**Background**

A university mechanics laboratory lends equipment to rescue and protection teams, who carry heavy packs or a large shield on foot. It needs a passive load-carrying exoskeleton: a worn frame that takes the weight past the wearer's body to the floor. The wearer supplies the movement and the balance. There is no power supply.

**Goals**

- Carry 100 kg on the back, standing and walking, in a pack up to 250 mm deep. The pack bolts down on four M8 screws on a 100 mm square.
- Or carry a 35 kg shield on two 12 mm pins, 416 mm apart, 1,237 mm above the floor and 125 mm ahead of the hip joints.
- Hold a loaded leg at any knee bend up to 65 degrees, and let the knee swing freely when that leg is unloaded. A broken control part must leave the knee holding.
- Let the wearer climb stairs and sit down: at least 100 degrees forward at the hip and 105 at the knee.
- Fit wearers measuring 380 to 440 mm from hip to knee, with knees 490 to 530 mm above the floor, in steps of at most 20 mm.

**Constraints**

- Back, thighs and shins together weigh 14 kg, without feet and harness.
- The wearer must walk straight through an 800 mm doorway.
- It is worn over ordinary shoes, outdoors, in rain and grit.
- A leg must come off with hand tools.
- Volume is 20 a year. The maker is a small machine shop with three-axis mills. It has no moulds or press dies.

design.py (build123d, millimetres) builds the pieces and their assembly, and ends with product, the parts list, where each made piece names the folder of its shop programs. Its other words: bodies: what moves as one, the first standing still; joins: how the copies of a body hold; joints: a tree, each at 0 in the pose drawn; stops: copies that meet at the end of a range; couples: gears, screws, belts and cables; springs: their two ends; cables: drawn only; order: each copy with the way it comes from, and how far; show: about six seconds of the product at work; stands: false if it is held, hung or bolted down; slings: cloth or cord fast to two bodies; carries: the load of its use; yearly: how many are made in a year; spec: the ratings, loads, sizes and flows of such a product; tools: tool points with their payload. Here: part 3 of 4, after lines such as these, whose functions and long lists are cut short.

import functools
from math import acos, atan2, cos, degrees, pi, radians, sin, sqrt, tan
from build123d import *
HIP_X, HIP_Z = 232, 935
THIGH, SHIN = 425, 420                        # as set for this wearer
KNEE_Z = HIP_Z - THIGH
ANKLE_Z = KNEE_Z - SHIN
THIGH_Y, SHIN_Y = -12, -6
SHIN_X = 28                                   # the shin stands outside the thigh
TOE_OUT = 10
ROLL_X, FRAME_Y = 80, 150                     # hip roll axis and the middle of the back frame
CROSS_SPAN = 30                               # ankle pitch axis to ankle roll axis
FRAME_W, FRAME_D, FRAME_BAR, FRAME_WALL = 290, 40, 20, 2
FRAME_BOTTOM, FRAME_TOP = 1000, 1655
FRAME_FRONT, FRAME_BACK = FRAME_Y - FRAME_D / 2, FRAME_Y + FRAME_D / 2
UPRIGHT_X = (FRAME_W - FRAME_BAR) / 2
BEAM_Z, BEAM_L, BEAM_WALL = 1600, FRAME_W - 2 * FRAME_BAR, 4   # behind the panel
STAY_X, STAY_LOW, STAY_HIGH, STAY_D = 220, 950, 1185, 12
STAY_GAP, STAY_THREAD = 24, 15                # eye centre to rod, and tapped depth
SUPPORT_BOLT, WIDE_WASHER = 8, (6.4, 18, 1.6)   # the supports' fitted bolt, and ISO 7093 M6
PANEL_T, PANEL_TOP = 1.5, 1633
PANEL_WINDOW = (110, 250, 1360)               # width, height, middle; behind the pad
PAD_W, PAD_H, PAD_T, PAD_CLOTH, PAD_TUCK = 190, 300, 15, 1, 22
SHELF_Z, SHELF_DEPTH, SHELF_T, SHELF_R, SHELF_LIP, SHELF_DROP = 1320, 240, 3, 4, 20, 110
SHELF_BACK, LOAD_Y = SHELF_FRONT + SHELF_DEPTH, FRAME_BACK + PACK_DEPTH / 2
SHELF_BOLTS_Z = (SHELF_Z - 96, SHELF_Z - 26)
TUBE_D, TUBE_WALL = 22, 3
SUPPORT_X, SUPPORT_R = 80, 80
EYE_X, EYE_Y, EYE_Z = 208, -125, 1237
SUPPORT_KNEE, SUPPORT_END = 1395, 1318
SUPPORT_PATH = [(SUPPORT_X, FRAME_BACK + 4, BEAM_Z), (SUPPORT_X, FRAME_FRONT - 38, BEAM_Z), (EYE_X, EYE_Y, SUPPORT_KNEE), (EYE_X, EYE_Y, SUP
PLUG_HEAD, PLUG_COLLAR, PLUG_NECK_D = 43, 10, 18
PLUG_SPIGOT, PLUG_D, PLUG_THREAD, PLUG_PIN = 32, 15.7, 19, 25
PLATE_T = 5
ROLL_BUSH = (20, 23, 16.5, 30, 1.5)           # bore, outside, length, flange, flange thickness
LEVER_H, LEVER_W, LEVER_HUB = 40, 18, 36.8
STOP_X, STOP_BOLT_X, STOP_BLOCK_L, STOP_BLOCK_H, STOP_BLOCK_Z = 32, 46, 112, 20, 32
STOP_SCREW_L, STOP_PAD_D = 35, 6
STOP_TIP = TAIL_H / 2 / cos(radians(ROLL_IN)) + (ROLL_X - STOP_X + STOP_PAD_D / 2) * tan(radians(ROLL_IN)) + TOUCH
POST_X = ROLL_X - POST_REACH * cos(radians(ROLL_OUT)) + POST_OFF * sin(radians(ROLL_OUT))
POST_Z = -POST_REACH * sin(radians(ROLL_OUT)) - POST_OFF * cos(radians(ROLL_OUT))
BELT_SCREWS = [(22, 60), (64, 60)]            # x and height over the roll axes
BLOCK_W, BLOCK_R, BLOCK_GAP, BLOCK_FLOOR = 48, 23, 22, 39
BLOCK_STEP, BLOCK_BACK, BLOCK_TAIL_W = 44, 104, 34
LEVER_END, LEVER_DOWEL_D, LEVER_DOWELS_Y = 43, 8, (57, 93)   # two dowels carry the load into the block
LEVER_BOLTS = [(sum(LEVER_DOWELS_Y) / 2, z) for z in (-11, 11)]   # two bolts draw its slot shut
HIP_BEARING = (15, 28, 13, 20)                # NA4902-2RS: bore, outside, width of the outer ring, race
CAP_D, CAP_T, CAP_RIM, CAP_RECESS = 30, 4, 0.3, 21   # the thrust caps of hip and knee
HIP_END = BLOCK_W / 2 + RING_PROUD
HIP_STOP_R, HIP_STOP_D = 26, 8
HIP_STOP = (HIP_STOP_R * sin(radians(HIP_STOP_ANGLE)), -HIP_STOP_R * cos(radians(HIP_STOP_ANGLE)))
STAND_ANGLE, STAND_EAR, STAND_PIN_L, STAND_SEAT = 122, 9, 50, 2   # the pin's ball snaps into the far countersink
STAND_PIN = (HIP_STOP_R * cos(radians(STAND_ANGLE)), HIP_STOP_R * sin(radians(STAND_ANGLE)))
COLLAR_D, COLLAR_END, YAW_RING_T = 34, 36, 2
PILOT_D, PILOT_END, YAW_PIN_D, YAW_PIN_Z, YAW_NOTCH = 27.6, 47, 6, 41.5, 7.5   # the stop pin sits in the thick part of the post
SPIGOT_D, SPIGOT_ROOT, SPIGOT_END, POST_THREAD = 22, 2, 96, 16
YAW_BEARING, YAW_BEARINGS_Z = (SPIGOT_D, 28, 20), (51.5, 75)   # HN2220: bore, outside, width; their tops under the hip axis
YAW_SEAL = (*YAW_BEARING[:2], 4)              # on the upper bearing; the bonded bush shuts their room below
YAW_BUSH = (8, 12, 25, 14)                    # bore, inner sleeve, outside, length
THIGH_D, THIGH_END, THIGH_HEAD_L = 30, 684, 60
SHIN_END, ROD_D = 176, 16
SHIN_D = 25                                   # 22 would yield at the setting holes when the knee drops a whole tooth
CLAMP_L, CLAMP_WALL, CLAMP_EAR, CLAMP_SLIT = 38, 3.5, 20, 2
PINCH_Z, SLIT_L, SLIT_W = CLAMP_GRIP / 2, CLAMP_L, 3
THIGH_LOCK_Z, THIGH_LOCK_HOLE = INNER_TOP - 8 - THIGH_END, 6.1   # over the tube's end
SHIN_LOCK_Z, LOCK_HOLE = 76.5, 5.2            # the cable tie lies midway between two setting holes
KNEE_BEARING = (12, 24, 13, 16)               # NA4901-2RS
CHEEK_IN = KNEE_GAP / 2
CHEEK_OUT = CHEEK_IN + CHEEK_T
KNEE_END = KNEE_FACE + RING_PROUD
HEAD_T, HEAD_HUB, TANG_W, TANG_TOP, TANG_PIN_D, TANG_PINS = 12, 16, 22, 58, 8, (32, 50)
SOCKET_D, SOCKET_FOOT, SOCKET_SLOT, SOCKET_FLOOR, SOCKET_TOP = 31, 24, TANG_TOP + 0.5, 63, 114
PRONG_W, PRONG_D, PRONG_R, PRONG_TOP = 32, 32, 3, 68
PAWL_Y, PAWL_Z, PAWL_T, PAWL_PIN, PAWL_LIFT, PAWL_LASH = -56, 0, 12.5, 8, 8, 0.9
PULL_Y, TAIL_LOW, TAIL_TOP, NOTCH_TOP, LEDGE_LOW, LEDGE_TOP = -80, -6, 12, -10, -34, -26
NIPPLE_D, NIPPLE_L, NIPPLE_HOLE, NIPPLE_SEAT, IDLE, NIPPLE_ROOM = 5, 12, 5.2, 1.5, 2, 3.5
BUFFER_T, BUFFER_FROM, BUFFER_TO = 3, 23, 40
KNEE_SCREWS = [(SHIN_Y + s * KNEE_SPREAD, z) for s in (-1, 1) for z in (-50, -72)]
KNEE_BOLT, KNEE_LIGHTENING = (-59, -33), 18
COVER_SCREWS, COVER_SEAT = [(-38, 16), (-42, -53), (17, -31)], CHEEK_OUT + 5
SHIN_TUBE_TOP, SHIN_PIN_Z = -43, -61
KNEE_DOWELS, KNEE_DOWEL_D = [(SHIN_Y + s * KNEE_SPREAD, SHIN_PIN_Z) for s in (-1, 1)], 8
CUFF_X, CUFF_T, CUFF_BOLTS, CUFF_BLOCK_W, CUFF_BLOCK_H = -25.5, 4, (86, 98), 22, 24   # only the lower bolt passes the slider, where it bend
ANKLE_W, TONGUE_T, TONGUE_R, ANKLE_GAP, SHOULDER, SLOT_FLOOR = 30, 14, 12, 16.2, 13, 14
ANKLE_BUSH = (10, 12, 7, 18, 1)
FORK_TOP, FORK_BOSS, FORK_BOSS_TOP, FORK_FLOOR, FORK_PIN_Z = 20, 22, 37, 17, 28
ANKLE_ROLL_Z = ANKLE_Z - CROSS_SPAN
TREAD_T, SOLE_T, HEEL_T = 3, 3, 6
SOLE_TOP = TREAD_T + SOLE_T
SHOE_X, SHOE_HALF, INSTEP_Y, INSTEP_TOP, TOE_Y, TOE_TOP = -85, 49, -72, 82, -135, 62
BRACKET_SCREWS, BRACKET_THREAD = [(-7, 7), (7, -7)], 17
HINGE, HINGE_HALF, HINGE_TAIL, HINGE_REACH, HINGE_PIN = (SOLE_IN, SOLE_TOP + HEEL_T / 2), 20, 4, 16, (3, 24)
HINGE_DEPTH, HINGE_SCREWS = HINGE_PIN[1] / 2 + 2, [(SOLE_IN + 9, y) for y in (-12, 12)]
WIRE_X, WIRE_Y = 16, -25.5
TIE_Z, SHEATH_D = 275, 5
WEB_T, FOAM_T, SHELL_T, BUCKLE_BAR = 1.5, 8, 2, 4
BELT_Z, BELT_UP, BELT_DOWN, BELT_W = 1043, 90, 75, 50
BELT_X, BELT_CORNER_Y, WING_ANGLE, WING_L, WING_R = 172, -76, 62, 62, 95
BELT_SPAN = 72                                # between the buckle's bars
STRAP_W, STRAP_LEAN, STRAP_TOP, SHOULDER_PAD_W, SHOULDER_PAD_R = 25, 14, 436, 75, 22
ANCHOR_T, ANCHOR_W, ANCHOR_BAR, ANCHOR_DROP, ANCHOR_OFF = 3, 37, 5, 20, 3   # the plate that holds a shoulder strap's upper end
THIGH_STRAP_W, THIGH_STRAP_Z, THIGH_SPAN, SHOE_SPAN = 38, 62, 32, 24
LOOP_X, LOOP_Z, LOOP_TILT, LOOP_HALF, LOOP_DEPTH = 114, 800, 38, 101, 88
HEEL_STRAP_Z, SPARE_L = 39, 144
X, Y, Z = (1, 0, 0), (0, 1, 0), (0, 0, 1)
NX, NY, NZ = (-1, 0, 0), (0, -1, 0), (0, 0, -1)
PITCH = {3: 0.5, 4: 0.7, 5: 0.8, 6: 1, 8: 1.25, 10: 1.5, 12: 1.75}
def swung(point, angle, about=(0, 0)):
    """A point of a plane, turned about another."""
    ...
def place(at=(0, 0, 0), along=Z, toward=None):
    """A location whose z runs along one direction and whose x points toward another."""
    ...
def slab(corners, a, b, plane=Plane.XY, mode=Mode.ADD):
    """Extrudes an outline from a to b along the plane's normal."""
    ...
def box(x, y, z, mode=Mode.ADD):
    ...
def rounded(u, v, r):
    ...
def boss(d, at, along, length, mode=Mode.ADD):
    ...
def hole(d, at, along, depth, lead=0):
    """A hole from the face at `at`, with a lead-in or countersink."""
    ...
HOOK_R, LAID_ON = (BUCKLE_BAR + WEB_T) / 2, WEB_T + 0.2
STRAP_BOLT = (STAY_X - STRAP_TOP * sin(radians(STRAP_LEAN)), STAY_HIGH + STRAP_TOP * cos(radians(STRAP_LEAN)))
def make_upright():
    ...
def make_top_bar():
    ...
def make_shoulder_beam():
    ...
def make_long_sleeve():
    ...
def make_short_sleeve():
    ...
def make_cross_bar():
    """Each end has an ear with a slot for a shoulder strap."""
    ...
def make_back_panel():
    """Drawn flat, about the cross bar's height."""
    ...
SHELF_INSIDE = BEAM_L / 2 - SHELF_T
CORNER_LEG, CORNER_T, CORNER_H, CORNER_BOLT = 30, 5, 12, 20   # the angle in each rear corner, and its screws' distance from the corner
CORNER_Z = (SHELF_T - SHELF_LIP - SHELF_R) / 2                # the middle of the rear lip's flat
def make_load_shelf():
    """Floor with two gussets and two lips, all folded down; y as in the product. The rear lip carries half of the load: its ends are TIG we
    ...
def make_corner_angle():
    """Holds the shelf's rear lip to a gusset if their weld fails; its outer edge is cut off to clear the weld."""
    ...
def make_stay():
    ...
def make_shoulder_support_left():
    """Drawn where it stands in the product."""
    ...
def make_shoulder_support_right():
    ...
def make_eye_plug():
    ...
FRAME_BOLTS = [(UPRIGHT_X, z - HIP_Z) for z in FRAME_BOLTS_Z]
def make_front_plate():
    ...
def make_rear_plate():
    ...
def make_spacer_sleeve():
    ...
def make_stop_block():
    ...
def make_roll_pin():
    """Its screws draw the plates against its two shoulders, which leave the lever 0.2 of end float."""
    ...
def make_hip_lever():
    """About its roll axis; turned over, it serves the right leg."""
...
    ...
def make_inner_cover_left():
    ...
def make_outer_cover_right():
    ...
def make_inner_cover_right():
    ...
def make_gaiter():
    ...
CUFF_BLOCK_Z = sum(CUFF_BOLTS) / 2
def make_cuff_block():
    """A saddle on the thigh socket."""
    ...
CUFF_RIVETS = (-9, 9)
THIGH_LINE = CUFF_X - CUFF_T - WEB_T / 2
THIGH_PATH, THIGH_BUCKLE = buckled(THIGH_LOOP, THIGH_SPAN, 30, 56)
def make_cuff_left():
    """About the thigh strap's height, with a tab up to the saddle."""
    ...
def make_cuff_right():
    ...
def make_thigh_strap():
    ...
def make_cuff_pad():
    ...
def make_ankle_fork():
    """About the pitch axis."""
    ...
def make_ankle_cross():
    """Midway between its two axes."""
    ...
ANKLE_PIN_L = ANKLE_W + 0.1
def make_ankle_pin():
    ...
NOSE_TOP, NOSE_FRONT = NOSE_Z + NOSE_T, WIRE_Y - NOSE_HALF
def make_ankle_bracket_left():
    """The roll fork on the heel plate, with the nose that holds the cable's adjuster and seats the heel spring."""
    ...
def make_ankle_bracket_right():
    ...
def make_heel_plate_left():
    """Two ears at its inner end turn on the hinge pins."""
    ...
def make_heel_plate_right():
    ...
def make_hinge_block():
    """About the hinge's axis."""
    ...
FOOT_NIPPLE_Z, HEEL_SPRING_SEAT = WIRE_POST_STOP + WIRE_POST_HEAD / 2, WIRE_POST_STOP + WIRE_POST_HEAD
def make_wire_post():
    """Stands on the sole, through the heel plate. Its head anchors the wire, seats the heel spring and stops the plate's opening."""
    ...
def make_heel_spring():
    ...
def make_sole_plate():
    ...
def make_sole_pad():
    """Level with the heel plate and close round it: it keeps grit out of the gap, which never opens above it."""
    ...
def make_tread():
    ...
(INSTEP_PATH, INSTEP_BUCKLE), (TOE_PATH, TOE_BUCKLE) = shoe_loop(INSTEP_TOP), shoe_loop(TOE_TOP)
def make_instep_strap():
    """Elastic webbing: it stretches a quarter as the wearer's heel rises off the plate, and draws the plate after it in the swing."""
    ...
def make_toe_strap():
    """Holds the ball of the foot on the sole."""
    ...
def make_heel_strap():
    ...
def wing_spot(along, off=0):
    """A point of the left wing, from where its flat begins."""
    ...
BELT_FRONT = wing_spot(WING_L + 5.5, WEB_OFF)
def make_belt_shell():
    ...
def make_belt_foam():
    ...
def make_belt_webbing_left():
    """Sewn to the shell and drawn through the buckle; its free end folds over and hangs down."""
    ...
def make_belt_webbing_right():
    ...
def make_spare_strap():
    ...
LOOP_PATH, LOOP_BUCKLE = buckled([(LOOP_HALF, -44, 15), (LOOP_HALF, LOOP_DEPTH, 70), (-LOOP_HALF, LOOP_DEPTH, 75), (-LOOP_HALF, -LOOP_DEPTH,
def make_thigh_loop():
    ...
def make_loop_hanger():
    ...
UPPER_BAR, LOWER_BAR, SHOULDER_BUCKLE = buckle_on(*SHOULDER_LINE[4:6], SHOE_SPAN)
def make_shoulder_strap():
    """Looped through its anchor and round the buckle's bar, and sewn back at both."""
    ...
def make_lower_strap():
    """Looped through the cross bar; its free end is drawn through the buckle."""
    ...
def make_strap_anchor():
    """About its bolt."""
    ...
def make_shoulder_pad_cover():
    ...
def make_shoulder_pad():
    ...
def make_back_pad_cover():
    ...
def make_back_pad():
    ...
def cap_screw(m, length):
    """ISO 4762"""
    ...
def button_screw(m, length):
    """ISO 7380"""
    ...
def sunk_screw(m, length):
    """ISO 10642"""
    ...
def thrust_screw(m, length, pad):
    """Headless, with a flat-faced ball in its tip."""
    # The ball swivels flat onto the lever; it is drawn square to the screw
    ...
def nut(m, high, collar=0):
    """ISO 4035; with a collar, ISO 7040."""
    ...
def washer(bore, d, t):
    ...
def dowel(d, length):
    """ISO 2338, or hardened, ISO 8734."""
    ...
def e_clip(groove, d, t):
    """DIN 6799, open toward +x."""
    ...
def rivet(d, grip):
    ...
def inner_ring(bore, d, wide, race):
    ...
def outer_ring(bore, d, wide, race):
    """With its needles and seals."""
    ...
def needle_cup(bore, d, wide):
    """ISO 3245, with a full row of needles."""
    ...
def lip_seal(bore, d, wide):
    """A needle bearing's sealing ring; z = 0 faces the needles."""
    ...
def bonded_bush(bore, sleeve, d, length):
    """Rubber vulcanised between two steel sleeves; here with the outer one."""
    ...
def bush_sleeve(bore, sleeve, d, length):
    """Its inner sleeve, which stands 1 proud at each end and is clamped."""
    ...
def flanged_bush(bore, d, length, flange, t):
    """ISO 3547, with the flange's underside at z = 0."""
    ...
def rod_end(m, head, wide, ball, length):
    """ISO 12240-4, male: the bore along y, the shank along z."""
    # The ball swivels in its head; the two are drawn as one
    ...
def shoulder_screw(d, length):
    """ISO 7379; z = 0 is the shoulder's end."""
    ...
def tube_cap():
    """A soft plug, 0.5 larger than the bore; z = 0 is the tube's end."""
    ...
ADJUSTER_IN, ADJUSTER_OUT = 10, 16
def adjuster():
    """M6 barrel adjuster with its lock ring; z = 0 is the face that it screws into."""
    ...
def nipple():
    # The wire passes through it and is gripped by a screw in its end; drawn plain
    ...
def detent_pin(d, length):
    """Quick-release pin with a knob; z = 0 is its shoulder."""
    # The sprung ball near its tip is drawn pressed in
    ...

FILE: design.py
def buckle(width, span):
    """Side-release buckle: x along the strap, z across it."""
    # Its two halves part; they are drawn as one
    w, body = width / 2 + 0.5, span / 2 - 5
    with BuildPart() as part:
        slab(rounded((-span / 2 - 4.5, span / 2 + 4.5), (-w - 3.5, w + 3.5), 3), -3, 3, Plane.XZ)
        slab(rounded((-body, body), (-4.5, 4.5), 2), -w - 3.5, w + 3.5)
        for s in (1, -1):
            box((s * body, s * span), (-5, 5), (-w, w), Mode.SUBTRACT)
            boss(BUCKLE_BAR, (s * span / 2, 0, -w), Z, 2 * w)
            hole(body, (0, -5, s * (w + 3.5 + body / 5)), Y, 10)
        box((1.5 - body, 0.6 * body), (-2.5, 2.5), (-w - 1.5, w + 1.5), Mode.SUBTRACT)
        box((0.6 * body, 0.6 * body + 1), (-5, -3.5), (-w - 4, w + 4), Mode.SUBTRACT)
    return part.part


SHEATH_OFF, SHEATH_WAY = SHIN_D / 2 + SHEATH_D / 2 + 0.1, (*swung((1, 0), -45), 0)


def cable_tie():
    """Round the shin tube and the sheath, which lies toward +x."""
    lean = degrees(acos((SHIN_D / 2 - SHEATH_D / 2 - 0.1) / SHEATH_OFF))
    with BuildPart() as part:
        for grow, mode in ((1.2, Mode.ADD), (0, Mode.SUBTRACT)):
            r = SHIN_D / 2 + grow
            side = r * (1 + cos(radians(lean))) / sin(radians(lean))
            slab([(-r, -side, r), (r / cos(radians(lean)), 0, SHEATH_D / 2 + 0.1 + grow), (-r, side, r)], -2.4, 2.4, mode=mode)
    return part.part


# ================================================================ places
LEFT, RIGHT = SIDES = (1, -1)


def trunk(s):
    return Pos()


def pelvis(s):
    return Pos(0, 0, HIP_Z)


def hip(s):
    return Pos(s * HIP_X, 0, HIP_Z)


def thigh(s):
    return hip(s) * Rot(0, 0, s * TOE_OUT)


def socket(s):
    """The thigh's axis at the knee's height."""
    return thigh(s) * Pos(0, 0, -THIGH)


def knee(s):
    return socket(s) * Pos(0, -THIGH_Y)


def foot(s):
    """The floor under the ankle."""
    return knee(s) * Pos(s * SHIN_X, SHIN_Y, -KNEE_Z)


def sided(s, v):
    return v and tuple(k * c for k, c in zip((s, 1, 1), v))


def pair(frame, piece, *spots, along=Z, toward=None):
    """Copies at these spots of the left side, then at their mirror images on the right."""
    return [frame(s) * place(sided(s, at), sided(s, along), sided(s, toward)) * piece for s in SIDES for at in spots or [(0, 0, 0)]]


def both_ends(frame, piece, at, along, half):
    """A copy at each end of an axis, facing outward: on each side first the one that `along` points to."""
    return [frame(s) * place(sided(s, Vector(at) + Vector(along) * e * half), sided(s, tuple(e * v for v in along))) * piece for s in SIDES for e in (1, -1)]


def turned_over(frame, piece, at, inner=Pos()):
    """A piece that serves the right side upside down."""
    return [frame(s) * Pos(sided(s, at)) * Rot(0, 90 - 90 * s, 0) * inner * piece for s in SIDES]


def upright_sheet(y, z):
    """For a flat piece whose underside lies at y and whose top faces forward."""
    return Pos(0, y, z) * Rot(90, 0, 0)


def loop(s):
    return Pos(s * LOOP_X, 0, LOOP_Z) * Rot(0, -90 + s * (90 - LOOP_TILT), 0)


def shoulder(s):
    return place((s * STAY_X, 0, STAY_HIGH), (cos(radians(STRAP_LEAN)), 0, s * sin(radians(STRAP_LEAN))), Y)


def anchor(s):
    return Pos(s * STRAP_BOLT[0], 0, 0) * upright_sheet(PANEL_FRONT - ANCHOR_OFF, STRAP_BOLT[1]) * Rot(0, 0, s * STRAP_LEAN)


def shoe(s, y):
    return foot(s) * Pos(s * SHOE_X, y) * Rot(90, 0, 0)


PLATE_FRONT, PLATE_BACK = FRAME_FRONT - PLATE_T, FRAME_BACK + PLATE_T
PANEL_FRONT = FRAME_FRONT - PANEL_T
ROLL_AXIS = (ROLL_X, FRAME_Y, 0)
LONG_BOLTS = [*FRAME_BOLTS, (POST_X, POST_Z)]
THIGH_FOOT = THIGH_END - HIP_Z
THIGH_PINCH, SHIN_PINCH = clamp_sizes(THIGH_D)[1], clamp_sizes(SHIN_D)[1]
PLUG_END = SUPPORT_END - PLUG_HEAD
STAY_Y = PLATE_BACK + 4.5
ROD_END_L, EYE_L = 36, 54

if __name__ == "__main__":
    lock_nut = {5: nut(5, 4.7, 1.5), 6: nut(6, 5.2, 1.8), 8: nut(8, 6.8, 2.4)}
    left_cheek, right_cheek = make_left_cheek(), make_right_cheek()
    small_rod_end, thin_nut = rod_end(6, 20, 6.8, 9, ROD_END_L), nut(6, 3)
    thigh_loop, thigh_buckle, lower_strap, strap_anchor = make_thigh_loop(), buckle(THIGH_STRAP_W, THIGH_SPAN), make_lower_strap(), make_strap_anchor()
    shoulder_strap, pad_cover, shoulder_pad = make_shoulder_strap(), make_shoulder_pad_cover(), make_shoulder_pad()
    instep_strap, toe_strap, shoe_buckle, ankle_bush = make_instep_strap(), make_toe_strap(), buckle(STRAP_W, SHOE_SPAN), flanged_bush(*ANKLE_BUSH)
    loop_hanger, thrust_cap, cap_bolt = make_loop_hanger(), make_thrust_cap(), sunk_screw(6, 12)
    ankle_pin, ankle_clip, pinch_screw, wide_washer, cable_nipple = make_ankle_pin(), e_clip(8, 16, 1), cap_screw(6, 20), washer(*WIDE_WASHER), nipple()
    gaiter = make_gaiter()
    assembly = Compound(children=[
        *pair(trunk, make_upright(), (UPRIGHT_X, FRAME_Y, FRAME_BOTTOM), toward=X),  # Upright
        Pos(0, FRAME_Y, FRAME_TOP - FRAME_BAR / 2) * make_top_bar(),  # Top bar-1
        Pos(0, FRAME_Y, BEAM_Z) * make_shoulder_beam(),  # Shoulder beam-1
        upright_sheet(PLATE_BACK, STAY_HIGH) * make_cross_bar(),  # Cross bar-1
        upright_sheet(FRAME_FRONT, STAY_HIGH) * make_back_panel(),  # Back panel-1
        *pair(trunk, make_long_sleeve(), (UPRIGHT_X, FRAME_FRONT, STAY_HIGH), (STRAP_BOLT[0], FRAME_FRONT, STRAP_BOLT[1]), along=Y),  # Long sleeve
        *pair(trunk, make_short_sleeve(), *[(BEAM_L / 2, FRAME_Y, z) for z in SHELF_BOLTS_Z], along=X),  # Short sleeve
        *pair(trunk, button_screw(6, 55), (UPRIGHT_X, PANEL_FRONT, STAY_HIGH), along=NY),  # Bar bolt
        *pair(trunk, lock_nut[6], (UPRIGHT_X, PLATE_BACK, STAY_HIGH), along=Y),  # Bar nut
        Pos(0, 0, SHELF_Z) * make_load_shelf(),  # Load shelf-1
        *pair(trunk, button_screw(6, 35), *[(BEAM_L / 2 - SHELF_T, FRAME_Y, z) for z in SHELF_BOLTS_Z], along=NX),  # Shelf bolt
        *pair(trunk, wide_washer, *[(FRAME_W / 2, FRAME_Y, z) for z in SHELF_BOLTS_Z], along=X),  # Shelf washer
        *pair(trunk, lock_nut[6], *[(FRAME_W / 2 + WIDE_WASHER[2], FRAME_Y, z) for z in SHELF_BOLTS_Z], along=X),  # Shelf nut
        *pair(trunk, make_corner_angle(), (SHELF_INSIDE, SHELF_BACK - SHELF_T, SHELF_Z + CORNER_Z), along=NY, toward=NX),  # Corner angle
        *pair(trunk, button_screw(5, 16), (BEAM_L / 2, SHELF_BACK - SHELF_T - CORNER_BOLT, SHELF_Z + CORNER_Z), along=X),  # Corner bolt
        *pair(trunk, button_screw(5, 16), (SHELF_INSIDE - CORNER_BOLT, SHELF_BACK, SHELF_Z + CORNER_Z), along=Y),  # Corner bolt
        *pair(trunk, lock_nut[5], (SHELF_INSIDE - CORNER_T, SHELF_BACK - SHELF_T - CORNER_BOLT, SHELF_Z + CORNER_Z), along=NX),  # Corner nut
        *pair(trunk, lock_nut[5], (SHELF_INSIDE - CORNER_BOLT, SHELF_BACK - SHELF_T - CORNER_T, SHELF_Z + CORNER_Z), along=NY),  # Corner nut
        upright_sheet(FRAME_FRONT, HIP_Z) * make_front_plate(),  # Front plate-1
        upright_sheet(PLATE_BACK, HIP_Z) * make_rear_plate(),  # Rear plate-1
        *pair(pelvis, make_spacer_sleeve(), *[(x, FRAME_FRONT, z) for x, z in LONG_BOLTS], along=Y),  # Spacer sleeve
        *pair(pelvis, button_screw(8, 60), *[(x, PLATE_FRONT, z) for x, z in LONG_BOLTS], along=NY),  # Pelvis bolt
        *pair(pelvis, lock_nut[8], *[(x, PLATE_BACK, z) for x, z in LONG_BOLTS], along=Y),  # Pelvis nut
        Pos(0, FRAME_Y, HIP_Z + STOP_BLOCK_Z) * make_stop_block(),  # Stop block-1
        *pair(pelvis, sunk_screw(6, 60), (STOP_BOLT_X, PLATE_FRONT, STOP_BLOCK_Z), along=NY),  # Stop block bolt
        *pair(pelvis, lock_nut[6], (STOP_BOLT_X, PLATE_BACK, STOP_BLOCK_Z), along=Y),  # Stop block nut
        *pair(pelvis, thrust_screw(10, STOP_SCREW_L, STOP_PAD_D), (STOP_X, FRAME_Y, STOP_TIP + STOP_SCREW_L)),  # Stop screw
        *pair(pelvis, nut(10, 5), (STOP_X, FRAME_Y, STOP_BLOCK_Z + STOP_BLOCK_H / 2)),  # Stop nut
        *pair(trunk, make_stay(), (STAY_X, STAY_Y, STAY_LOW + STAY_GAP)),  # Stay
        *pair(trunk, small_rod_end, (STAY_X, STAY_Y, STAY_LOW)),  # Stay end
        *pair(trunk, small_rod_end, (STAY_X, STAY_Y, STAY_HIGH), along=NZ),  # Stay end
        *pair(trunk, thin_nut, (STAY_X, STAY_Y, STAY_LOW + STAY_GAP), along=NZ),  # Stay lock nut
        *pair(trunk, thin_nut, (STAY_X, STAY_Y, STAY_HIGH - STAY_GAP)),  # Stay lock nut
        *pair(trunk, sunk_screw(6, 25), (STAY_X, FRAME_BACK, STAY_LOW), along=NY),  # Lower stay bolt
        *pair(trunk, button_screw(6, 25), (STAY_X, FRAME_BACK, STAY_HIGH), along=NY),  # Upper stay bolt
        *pair(trunk, lock_nut[6], (STAY_X, STAY_Y + 4.5, STAY_LOW), (STAY_X, STAY_Y + 4.5, STAY_HIGH), along=Y),  # Stay nut
        Pos() * make_shoulder_support_left(),  # Shoulder support left-1
        Pos() * make_shoulder_support_right(),  # Shoulder support right-1
        *pair(trunk, shoulder_screw(SUPPORT_BOLT, FRAME_D), (SUPPORT_X, FRAME_Y, BEAM_Z + FRAME_D / 2), along=NZ),  # Support bolt
        *pair(trunk, lock_nut[6], (SUPPORT_X, FRAME_Y, BEAM_Z + FRAME_D / 2)),  # Support nut
        *pair(trunk, tube_cap(), SUPPORT_PATH[0], along=Y),  # Support cap
        *pair(trunk, make_eye_plug(), (EYE_X, EYE_Y, SUPPORT_END)),  # Eye plug
        *pair(trunk, dowel(4, TUBE_D), (EYE_X, EYE_Y - TUBE_D / 2, SUPPORT_END + PLUG_PIN), along=Y),  # Plug dowel
        *pair(trunk, rod_end(12, 32, 12, 16, EYE_L), (EYE_X, EYE_Y, EYE_Z)),  # Shield eye
        *pair(trunk, nut(12, 6), (EYE_X, EYE_Y, PLUG_END), along=NZ),  # Eye nut
        *turned_over(pelvis, make_hip_lever(), ROLL_AXIS),  # Hip lever
        *both_ends(pelvis, flanged_bush(*ROLL_BUSH), ROLL_AXIS, Y, LEVER_HUB / 2),  # Roll bush
        *pair(pelvis, make_roll_pin(), ROLL_AXIS, along=Y),  # Roll pin
        *both_ends(pelvis, washer(10.5, 30, 2.5), ROLL_AXIS, Y, PLATE_BACK - FRAME_Y),  # Roll washer
        *both_ends(pelvis, button_screw(10, 16), ROLL_AXIS, Y, PLATE_BACK - FRAME_Y + 2.5),  # Roll screw
        *pair(hip, make_hip_block()),  # Hip block
        *pair(hip, dowel(LEVER_DOWEL_D, 32), *[(-16, y, 0) for y in LEVER_DOWELS_Y], along=X),  # Lever dowel
        *pair(hip, button_screw(6, 45), *[(-BLOCK_TAIL_W / 2, y, z) for y, z in LEVER_BOLTS], along=NX),  # Lever bolt
        *pair(hip, lock_nut[6], *[(BLOCK_TAIL_W / 2, y, z) for y, z in LEVER_BOLTS], along=X),  # Lever nut
        *pair(hip, dowel(HIP_STOP_D, 45), (-22.5, *HIP_STOP), along=X),  # Hip stop
        *pair(hip, detent_pin(HIP_STOP_D, STAND_PIN_L), (BLOCK_W / 2, *STAND_PIN), along=X),  # Stand pin
        *both_ends(hip, outer_ring(*HIP_BEARING), (0, 0, 0), X, BLOCK_GAP / 2),  # Hip bearing outer
        *both_ends(hip, inner_ring(*HIP_BEARING), (0, 0, 0), X, BLOCK_GAP / 2),  # Hip bearing inner
        *pair(hip, make_hip_pin(), along=X),  # Hip pin
        *both_ends(hip, thrust_cap, (0, 0, 0), X, HIP_END),  # Thrust cap
        *both_ends(hip, cap_bolt, (0, 0, 0), X, HIP_END + CAP_T),  # Hip screw
        *pair(hip, make_hip_post()),  # Hip post
        *pair(hip, make_yaw_ring(), (0, 0, -COLLAR_END - YAW_RING_T)),  # Yaw ring
        *pair(hip, dowel(YAW_PIN_D, 30), (0, COLLAR_D / 2, -YAW_PIN_Z), along=NY),  # Yaw stop
        *pair(hip, washer(8.4, 24, 2), (0, 0, -SPIGOT_END - YAW_BUSH[3]), along=NZ),  # Post washer
        *pair(hip, button_screw(8, 30), (0, 0, -SPIGOT_END - YAW_BUSH[3] - 2), along=NZ),  # Post screw
        *pair(thigh, needle_cup(*YAW_BEARING), *[(0, 0, -z) for z in YAW_BEARINGS_Z], along=NZ),  # Yaw bearing
        *pair(thigh, make_yaw_sleeve(), (0, 0, -YAW_BEARINGS_Z[1])),  # Yaw sleeve
        *pair(thigh, lip_seal(*YAW_SEAL), (0, 0, -YAW_BEARINGS_Z[0])),  # Yaw seal
        *pair(thigh, bonded_bush(*YAW_BUSH), (0, 0, -SPIGOT_END), along=NZ),  # Yaw bush
        *pair(thigh, bush_sleeve(*YAW_BUSH), (0, 0, -SPIGOT_END), along=NZ),  # Yaw bush sleeve
        *pair(thigh, make_thigh_tube(), (0, 0, THIGH_FOOT)),  # Thigh tube
        *pair(thigh, make_thigh_clamp(), (0, 0, THIGH_FOOT)),  # Thigh clamp
        *[thigh(s) * place((CLAMP_EAR / 2 - 1, THIGH_PINCH, THIGH_FOOT + PINCH_Z), X) * pinch_screw for s in SIDES],  # Thigh pinch screw
        *pair(thigh, button_screw(6, 8), (0, THIGH_D / 2, THIGH_FOOT + THIGH_LOCK_Z), along=Y),  # Thigh lock bolt
        *pair(socket, make_thigh_slider(), (0, 0, SOCKET_FLOOR)),  # Thigh slider
        *pair(socket, make_thigh_socket()),  # Thigh socket
        *pair(knee, make_ratchet_head()),  # Ratchet head
        *pair(socket, dowel(TANG_PIN_D, PRONG_W), *[(-PRONG_W / 2, 0, z) for z in TANG_PINS], along=X),  # Tang dowel
        *pair(socket, make_cuff_block(), (0, 0, CUFF_BLOCK_Z), toward=X),  # Cuff block
        socket(LEFT) * Pos(0, 0, THIGH_STRAP_Z) * make_cuff_left(),  # Cuff left-1
        socket(RIGHT) * Pos(0, 0, THIGH_STRAP_Z) * make_cuff_right(),  # Cuff right-1
        *pair(socket, button_screw(5, 55), (CUFF_X - CUFF_T, 0, CUFF_BOLTS[0]), along=NX),  # Cuff bolt
        *pair(socket, lock_nut[5], (SOCKET_D / 2, 0, CUFF_BOLTS[0]), along=X),  # Cuff nut
        *pair(socket, button_screw(5, 12), (CUFF_X - CUFF_T, 0, CUFF_BOLTS[1]), along=NX),  # Cuff screw
        *turned_over(socket, make_thigh_strap(), (0, 0, THIGH_STRAP_Z)),  # Thigh strap
        *turned_over(socket, thigh_buckle, (0, 0, THIGH_STRAP_Z), THIGH_BUCKLE),  # Thigh buckle
        *turned_over(socket, make_cuff_pad(), (0, 0, THIGH_STRAP_Z)),  # Cuff pad
        *pair(socket, washer(4.3, 9, 0.8), *[(THIGH_LINE - WEB_T / 2, 0, THIGH_STRAP_Z + z) for z in CUFF_RIVETS], along=NX),  # Cuff washer
        *pair(socket, rivet(4, CUFF_T + WEB_T + 0.8), *[(CUFF_X, 0, THIGH_STRAP_Z + z) for z in CUFF_RIVETS], along=X),  # Cuff rivet
        *pair(knee, make_knee_pin(), along=X),  # Knee pin
        *both_ends(knee, inner_ring(*KNEE_BEARING), (0, 0, 0), X, CHEEK_IN),  # Knee bearing inner
        *both_ends(knee, outer_ring(*KNEE_BEARING), (0, 0, 0), X, CHEEK_IN),  # Knee bearing outer
        *both_ends(knee, thrust_cap, (0, 0, 0), X, KNEE_END),  # Thrust cap
        *both_ends(knee, cap_bolt, (0, 0, 0), X, KNEE_END + CAP_T),  # Knee screw
        *pair(knee, left_cheek),  # Left cheek
        *pair(knee, right_cheek),  # Right cheek
        *pair(knee, make_knee_spine()),  # Knee spine
        *pair(knee, make_buffer(), (0, *buffer_spot((BUFFER_FROM + BUFFER_TO) / 2, 0)), along=(0, *buffer_spot(0, 1)), toward=(0, *buffer_spot(1, 0))),  # Buffer
        *pair(knee, dowel(KNEE_DOWEL_D, 40), *[(-CHEEK_OUT, y, z) for y, z in KNEE_DOWELS], along=X),  # Cheek dowel
        *pair(knee, button_screw(5, 35), *[(-CHEEK_OUT, y, z) for y, z in KNEE_SCREWS], along=NX),  # Cheek screw

        *pair(knee, button_screw(5, 35), (-CHEEK_OUT, *KNEE_BOLT), along=NX),  # Cheek bolt
        *pair(knee, lock_nut[5], (CHEEK_OUT, *KNEE_BOLT), along=X),  # Cheek nut
        *pair(knee, dowel(PAWL_PIN, 24), (-12, *PAWL_AXIS), along=X),  # Pawl pin
        *pair(knee, make_pawl()),  # Pawl
        *pair(knee, cable_nipple, (0, PULL_Y, NIPPLE_SEAT + IDLE), along=X),  # Pawl nipple
        *pair(knee, make_pawl_spring(), (0, PULL_Y, LEDGE_TOP)),  # Pawl spring
        *pair(knee, make_inner_pawl_spring(), (0, PULL_Y, LEDGE_LOW + ADJUSTER_IN)),  # Inner pawl spring
        *pair(knee, adjuster(), (0, PULL_Y, LEDGE_LOW), along=NZ),  # Knee adjuster
        *pair(knee, make_latch_cam(), (CHEEK_OUT, *LATCH), along=X),  # Latch cam
        *pair(knee, washer(*LATCH_WASHER), (-CHEEK_OUT, *LATCH), along=NX),  # Latch washer
        *pair(knee, washer(5.3, 10, 0.5), (-CHEEK_OUT - LATCH_WASHER[2], *LATCH), along=NX),  # Latch wave washer
        *pair(knee, e_clip(4, 9, 0.7), (CHEEK_OUT + LATCH_CLIP, *LATCH), along=NX, toward=Y),  # Latch clip
        *pair(knee, make_shin_socket(), (SHIN_X, SHIN_Y, 0), toward=X),  # Shin socket
        *pair(knee, dowel(6, 30), (SHIN_X - 15, SHIN_Y, SHIN_PIN_Z), along=X),  # Shin dowel
        knee(LEFT) * make_outer_cover_left(),  # Outer cover left-1
        knee(LEFT) * make_inner_cover_left(),  # Inner cover left-1
        knee(RIGHT) * make_outer_cover_right(),  # Outer cover right-1
        knee(RIGHT) * make_inner_cover_right(),  # Inner cover right-1
        *pair(knee, button_screw(4, 10), *[(COVER_SEAT, y, z) for y, z in COVER_SCREWS], along=X),  # Outer cover screw
        *pair(knee, button_screw(4, 10), *[(-COVER_SEAT, y, z) for y, z in COVER_SCREWS], along=NX),  # Inner cover screw
        *[knee(s) * place(along=X) * gaiter for s in SIDES],  # Gaiter
        *pair(foot, make_shin_tube(), (0, 0, SHIN_END)),  # Shin tube
        *pair(foot, cable_tie(), (0, 0, TIE_Z), toward=SHEATH_WAY),  # Cable tie
        *pair(foot, make_shin_clamp(), (0, 0, SHIN_END)),  # Shin clamp
        *[foot(s) * place((CLAMP_EAR / 2 - 1, SHIN_PINCH, SHIN_END + PINCH_Z), X) * pinch_screw for s in SIDES],  # Shin pinch screw
        *pair(foot, button_screw(5, 16), (0, SHIN_D / 2, SHIN_END + SHIN_LOCK_Z), along=Y),  # Shin lock bolt
        *pair(foot, make_shin_rod(), (0, 0, ROD_FOOT)),  # Shin rod
        *pair(foot, make_ankle_fork(), (0, 0, ANKLE_Z)),  # Ankle fork
        *pair(foot, dowel(5, FORK_BOSS), (-FORK_BOSS / 2, 0, ANKLE_Z + FORK_PIN_Z), along=X),  # Fork dowel
        *pair(foot, make_ankle_cross(), (0, 0, ANKLE_Z - CROSS_SPAN / 2)),  # Ankle cross
        *both_ends(foot, ankle_bush, (0, 0, ANKLE_Z), X, TONGUE_T / 2),  # Pitch bush
        *both_ends(foot, ankle_bush, (0, 0, ANKLE_ROLL_Z), Y, TONGUE_T / 2),  # Ankle roll bush
        *pair(foot, ankle_pin, (-ANKLE_W / 2, 0, ANKLE_Z), along=X),  # Ankle pin
        *pair(foot, ankle_pin, (0, ANKLE_W / 2, ANKLE_ROLL_Z), along=NY),  # Ankle pin
        *pair(foot, ankle_clip, (ANKLE_PIN_L - ANKLE_W / 2, 0, ANKLE_Z), along=X, toward=NZ),  # Ankle clip
        *pair(foot, ankle_clip, (0, ANKLE_W / 2 - ANKLE_PIN_L, ANKLE_ROLL_Z), along=NY, toward=NZ),  # Ankle clip
        foot(LEFT) * make_ankle_bracket_left(),  # Ankle bracket left-1
        foot(RIGHT) * make_ankle_bracket_right(),  # Ankle bracket right-1
        foot(LEFT) * make_heel_plate_left(),  # Heel plate left-1
        foot(RIGHT) * make_heel_plate_right(),  # Heel plate right-1
        *pair(foot, sunk_screw(6, 20), *[(x, y, SOLE_TOP) for x, y in BRACKET_SCREWS], along=NZ),  # Bracket screw
        *turned_over(foot, make_sole_plate(), (0, 0, TREAD_T + SOLE_T / 2)),  # Sole plate
        *turned_over(foot, make_sole_pad(), (0, 0, HINGE[1])),  # Sole pad
        *turned_over(foot, make_tread(), (0, 0, TREAD_T / 2)),  # Tread
        *turned_over(foot, make_hinge_block(), (HINGE[0], 0, HINGE[1])),  # Hinge block
        *both_ends(foot, dowel(*HINGE_PIN), (HINGE[0], 0, HINGE[1]), Y, HINGE_HALF - HINGE_PIN[1] / 2),  # Hinge pin
        *pair(foot, button_screw(4, 8), *[(x, y, TREAD_T) for x, y in HINGE_SCREWS], along=NZ),  # Hinge screw
        *pair(foot, make_wire_post(), (WIRE_X, WIRE_Y, 0)),  # Wire post
        *pair(foot, button_screw(5, 10), (WIRE_X, WIRE_Y, TREAD_T), along=NZ),  # Wire post screw
        *pair(foot, make_heel_spring(), (WIRE_X, WIRE_Y, HEEL_SPRING_SEAT)),  # Heel spring
        *pair(foot, cable_nipple, (WIRE_X, WIRE_Y, FOOT_NIPPLE_Z), along=Y),  # Cable nipple
        *pair(foot, adjuster(), (WIRE_X, WIRE_Y, NOSE_TOP)),  # Foot adjuster
        *[shoe(s, INSTEP_Y) * instep_strap for s in SIDES],  # Instep strap
        *[shoe(s, INSTEP_Y) * INSTEP_BUCKLE * shoe_buckle for s in SIDES],  # Shoe buckle
        *[shoe(s, TOE_Y) * toe_strap for s in SIDES],  # Toe strap
        *[shoe(s, TOE_Y) * TOE_BUCKLE * shoe_buckle for s in SIDES],  # Toe buckle
        *pair(foot, make_heel_strap(), (SHOE_X, 0, HEEL_STRAP_Z)),  # Heel strap
        Pos(0, 0, BELT_Z) * make_belt_shell(),  # Belt shell-1
        Pos(0, 0, BELT_Z) * make_belt_foam(),  # Belt foam-1
        Pos(0, 0, BELT_Z) * make_belt_webbing_left(),  # Belt webbing left-1
        Pos(0, 0, BELT_Z) * make_belt_webbing_right(),  # Belt webbing right-1
        Pos(0, BELT_FRONT[1] - HOOK_R, BELT_Z) * buckle(BELT_W, BELT_SPAN),  # Belt buckle-1
        Pos(*wing_spot(STRAP_W / 2 + 1, SHELL_T / 2), BELT_Z - BELT_W / 2 - 2) * Rot(0, 0, 90 - WING_ANGLE) * Rot(90, 0, 0) * make_spare_strap(),  # Spare strap-1
        *pair(pelvis, washer(5.3, 15, 1.2), *[(x, PLATE_FRONT - SHELL_T, z) for x, z in BELT_SCREWS], along=NY),  # Belt washer
        *pair(pelvis, button_screw(5, 8), *[(x, PLATE_FRONT - SHELL_T - 1.2, z) for x, z in BELT_SCREWS], along=NY),  # Belt screw
        *[loop(s) * thigh_loop for s in SIDES],  # Thigh loop
        *[loop(s) * LOOP_BUCKLE * thigh_buckle for s in SIDES],  # Loop buckle
        *[Rot(0, 0, 90 - 90 * s) * Rot(90, 0, 0) * loop_hanger for s in SIDES],  # Loop hanger
        *[shoulder(s) * shoulder_strap for s in SIDES],  # Shoulder strap
        *[shoulder(s) * lower_strap for s in SIDES],  # Lower strap
        *[shoulder(s) * SHOULDER_BUCKLE * shoe_buckle for s in SIDES],  # Shoulder buckle
        *[shoulder(s) * pad_cover for s in SIDES],  # Shoulder pad cover
        *[shoulder(s) * shoulder_pad for s in SIDES],  # Shoulder pad
        *pair(trunk, washer(6.4, 17, ANCHOR_OFF), (STRAP_BOLT[0], PANEL_FRONT, STRAP_BOLT[1]), along=NY),  # Upper strap washer
        *[anchor(s) * strap_anchor for s in SIDES],  # Strap anchor
        *pair(trunk, cap_screw(6, 60), (STRAP_BOLT[0], PANEL_FRONT - ANCHOR_OFF - ANCHOR_T, STRAP_BOLT[1]), along=NY),  # Strap bolt
        *pair(trunk, wide_washer, (STRAP_BOLT[0], FRAME_BACK, STRAP_BOLT[1]), along=Y),  # Strap washer
        *pair(trunk, lock_nut[6], (STRAP_BOLT[0], FRAME_BACK + WIDE_WASHER[2], STRAP_BOLT[1]), along=Y),  # Strap nut
        Pos(0, PANEL_FRONT, PANEL_WINDOW[2]) * make_back_pad_cover(),  # Back pad cover-1
        upright_sheet(PANEL_FRONT - PAD_CLOTH, PANEL_WINDOW[2]) * make_back_pad(),  # Back pad-1
    ])


# ================================================================ product
BRIGHT, STEEL, BLACK, DARK_OLIVE = "aluminium", "zinc steel", "#1c1d1f paint", "#3a3d2c paint"
OLIVE, GREEN, DARK_GREEN, BROWN = "#6a6544 fabric", "#4c5a3c fabric", "#2b3126 fabric", "#4a4634 fabric"
MADE = {
    ("aluminium 6061-T6", BRIGHT): ["Upright", "Top bar", "Shoulder beam", "Long sleeve", "Short sleeve", "Corner angle", "Stop block", "Cuff block", "Yaw sleeve"],
    ("aluminium 6061-T6", BLACK): ["Stay"],
    ("aluminium 6061-T6", DARK_OLIVE): ["Shoulder support left", "Shoulder support right"],
    ("aluminium 5052-H32", BRIGHT): ["Load shelf", "Cuff left", "Cuff right"],
    ("aluminium 5052-H32", BLACK): ["Back panel"],
    ("aluminium 7075-T6", BRIGHT): ["Cross bar", "Front plate", "Rear plate", "Hip lever", "Hip block", "Eye plug", "Thigh tube", "Thigh slider", "Thigh clamp", "Thigh socket", "Left cheek", "Right cheek",
                                    "Knee spine", "Shin socket", "Shin tube", "Shin clamp", "Shin rod", "Ankle fork", "Ankle bracket left", "Ankle bracket right", "Hinge block"],
    ("aluminium 7075-T6", BLACK): ["Heel plate left", "Heel plate right", "Sole plate"],
    ("alloy steel 42CrMo4", STEEL): ["Spacer sleeve", "Roll pin", "Hip pin", "Hip post", "Knee pin", "Ankle cross", "Ankle pin"],
    ("alloy steel 42CrMo4", "blackened steel"): ["Ratchet head", "Pawl"],
    ("brass C360", "brass"): ["Wire post"],
    ("spring steel", "spring steel"): ["Pawl spring", "Inner pawl spring", "Heel spring"],
    ("stainless steel 304", "stainless steel"): ["Strap anchor"],
    ("stainless steel 303", "blackened steel"): ["Latch cam"],
    ("phosphor bronze", "bronze"): ["Yaw ring", "Thrust cap"],
    ("rubber", "black rubber"): ["Buffer", "Tread"],
    ("PETG", "#1f2023 plastic"): ["Outer cover left", "Inner cover left", "Outer cover right", "Inner cover right"],
    ("fabric", OLIVE): ["Belt webbing left", "Belt webbing right", "Spare strap"],
    ("fabric", GREEN): ["Belt shell"],
    ("fabric", BROWN): ["Thigh strap", "Thigh loop", "Loop hanger", "Shoulder strap", "Lower strap", "Instep strap", "Toe strap", "Heel strap"],
    ("fabric", DARK_GREEN): ["Shoulder pad cover", "Back pad cover"],
    ("foam", "#2b3126 foam"): ["Belt foam", "Shoulder pad", "Back pad", "Cuff pad"],
    ("fabric", "#1c1d1f fabric"): ["Gaiter"],
    ("foam", "#1c1d1f foam"): ["Sole pad"],
}
STANDARD = {
    "ISO7380 M4x8": ["Hinge screw"], "ISO7380 M4x10": ["Outer cover screw", "Inner cover screw"], "ISO7380 M5x8": ["Belt screw"], "ISO7380 M5x10": ["Wire post screw"],
    "ISO7380 M5x12": ["Cuff screw"], "ISO7380 M5x16": ["Shin lock bolt", "Corner bolt"], "ISO7380 M5x35": ["Cheek bolt", "Cheek screw"], "ISO7380 M5x55": ["Cuff bolt"], "ISO7380 M6x8": ["Thigh lock bolt"],
    "ISO7380 M6x25": ["Upper stay bolt"], "ISO7380 M6x35": ["Shelf bolt"], "ISO7380 M6x45": ["Lever bolt"], "ISO7380 M6x55": ["Bar bolt"],
    "ISO7380 M8x30": ["Post screw"], "ISO7380 M8x60": ["Pelvis bolt"], "ISO7380 M10x16": ["Roll screw"], "ISO4762 M6x20": ["Thigh pinch screw", "Shin pinch screw"], "ISO4762 M6x60": ["Strap bolt"],
    "ISO10642 M6x12": ["Hip screw", "Knee screw"], "ISO10642 M6x20": ["Bracket screw"], "ISO10642 M6x25": ["Lower stay bolt"], "ISO10642 M6x60": ["Stop block bolt"],
    "ISO7040 M5": ["Cuff nut", "Cheek nut", "Corner nut"], "ISO7040 M6": ["Bar nut", "Shelf nut", "Stop block nut", "Stay nut", "Support nut", "Lever nut", "Strap nut"],
    "ISO7040 M8": ["Pelvis nut"], "ISO4035 M6": ["Stay lock nut"], "ISO4035 M10": ["Stop nut"], "ISO4035 M12": ["Eye nut"], "ISO7089 M4": ["Cuff washer"], "DIN137 M5": ["Latch wave washer"],
    "ISO2338 4x22": ["Plug dowel"], "ISO2338 5x22": ["Fork dowel"], "ISO2338 6x30": ["Yaw stop", "Shin dowel"],
    "DIN6799 4": ["Latch clip"], "DIN6799 8": ["Ankle clip"], "RIVET 4x6.3": ["Cuff rivet"],
}


def bought(name, material, finish, grams, *threads):
    """Threads are (diameter, pitch, z from, z to), all male."""
    return {"bought": name, "material": material, "finish": finish, "grams": grams, "threads": [{"male": True, "d": d, "pitch": p, "from": [0, 0, a], "to": [0, 0, b]} for d, p, a, b in threads]}


BUSH_NAME = "bonded rubber torsion bush 8 x 25 x 14 with steel sleeves"
PIECES = {name: {"folder": name.lower().replace(" ", "_"), "material": material, "finish": finish} for (material, finish), names in MADE.items() for name in names}
PIECES["Stop block"]["threads"] = [{"male": False, "d": 10, "pitch": PITCH[10], "from": [x, 0, STOP_BLOCK_H / 2], "to": [x, 0, -STOP_BLOCK_H / 2]} for x in (STOP_X, -STOP_X)]
PIECES["Eye plug"]["threads"] = [{"male": False, "d": 12, "pitch": PITCH[12], "from": [0, 0, -PLUG_HEAD], "to": [0, 0, PLUG_THREAD - PLUG_HEAD]}]
PIECES |= {name: {"bought": size} for size, names in STANDARD.items() for name in names}
PIECES |= {name: bought("flanged plain bush ISO 3547 10 x 12 x 7, PTFE-lined", "steel", "bronze", 3) for name in ("Pitch bush", "Ankle roll bush")}
PIECES |= {name: bought("Bowden barrel adjuster M6 with lock ring", "brass", "brass", 6, (6, 1, 0, -ADJUSTER_IN)) for name in ("Knee adjuster", "Foot adjuster")}
PIECES |= {name: bought("sealed needle roller bearing NA4902-2RS, 15 x 28 x 14", "steel", "steel", grams) for name, grams in (("Hip bearing inner", 15), ("Hip bearing outer", 22))}
PIECES |= {name: bought("sealed needle roller bearing NA4901-2RS, 12 x 24 x 14", "steel", "steel", grams) for name, grams in (("Knee bearing inner", 10), ("Knee bearing outer", 18))}
PIECES |= {name: bought(f"hardened dowel pin ISO 8734 8 x {length}", "steel", "steel", grams) for name, length, grams in (("Hip stop", 45, 18), ("Lever dowel", 32, 12), ("Tang dowel", 32, 12), ("Cheek dowel", 40, 16), ("Pawl pin", 24, 9))}
PIECES |= {name: bought("wide washer ISO 7093 M5", "steel", STEEL, 1.5) for name in ("Belt washer", "Latch washer")}
PIECES |= {name: bought("wide washer ISO 7093 M6", "steel", STEEL, 2.8) for name in ("Shelf washer", "Strap washer")}
PIECES |= {name: bought("screw nipple 5 x 12 for 1.5 wire", "brass", "brass", 2) for name in ("Cable nipple", "Pawl nipple")}
PIECES |= {name: bought("adjustable side-release buckle 38 mm", "acetal", "black plastic", 14) for name in ("Thigh buckle", "Loop buckle")}
PIECES |= {name: bought("adjustable side-release buckle 25 mm", "acetal", "black plastic", 7) for name in ("Shoe buckle", "Toe buckle", "Shoulder buckle")}
PIECES |= {
    "Belt buckle": bought("side-release buckle 50 mm, adjustable at both ends", "acetal", "black plastic", 40),
    "Yaw bearing": bought("full complement drawn cup needle roller bearing HN2220, 22 x 28 x 20", "steel", "steel", 31),
    "Yaw seal": bought("lip seal G22x28x4 for needle bearings, steel-reinforced", "rubber NBR", "black rubber", 2),
    "Yaw bush": bought(BUSH_NAME, "rubber", "black rubber", 11),
    "Yaw bush sleeve": bought(BUSH_NAME, "steel", "steel", 7),
    "Post washer": bought("wide washer ISO 7093 M8", "steel", STEEL, 6),
    "Stop screw": bought("ball-ended thrust screw M10 x 35, flat-faced ball", "steel", "blackened steel", 17, (10, 1.5, 0, 2 - STOP_SCREW_L)),
    "Roll washer": bought("wide washer ISO 7093 M10", "steel", STEEL, 12),
    "Upper strap washer": bought("thick washer DIN 7349 M6", "steel", STEEL, 4.6),
    "Roll bush": bought("flanged plain bush ISO 3547 20 x 23 x 16.5, PTFE-lined", "steel", "bronze", 16),
    "Stay end": bought("rod end ISO 12240-4 M6, male", "steel", STEEL, 20, (6, 1, 14, ROD_END_L)),
    "Shield eye": bought("rod end ISO 12240-4 M12, male", "steel", STEEL, 86, (12, 1.75, 21, EYE_L)),
    "Hinge pin": bought("hardened dowel pin ISO 8734 3 x 24", "steel", "steel", 1.3),
    "Support bolt": bought("shoulder screw ISO 7379 8 x 40, M6", "steel", "blackened steel", 23, (6, 1, 0, -11)),
    "Support cap": bought("rubber end plug for 22 tube", "rubber", "black rubber", 2),
    "Cable tie": bought("cable tie 4.8 mm", "PA6", "black plastic", 1),
    "Stand pin": bought("quick-release detent pin 8 x 50 with knob, hardened stainless steel", "stainless steel", "stainless steel", 32),
}


def spot(frame, s, at):
    return [round(v, 3) for v in (frame(s) * Pos(sided(s, at))).position]


def way(frame, s, along):
    return [round(v, 5) for v in (frame(s) * Pos(sided(s, along))).position - frame(s).position]


def put(copies, source=None, travel=60, **more):
    return {"put": [copies] if isinstance(copies, str) else copies, **({"from": list(source), "travel": travel} if source else {}), **more}


def threaded(copies):
    return put(copies, in_place="threaded")


def group(name, *steps):
    return {"group": name, "steps": list(steps)}


def every(name, count):
    return [f"{name}-{k + 1}" for k in range(count)]
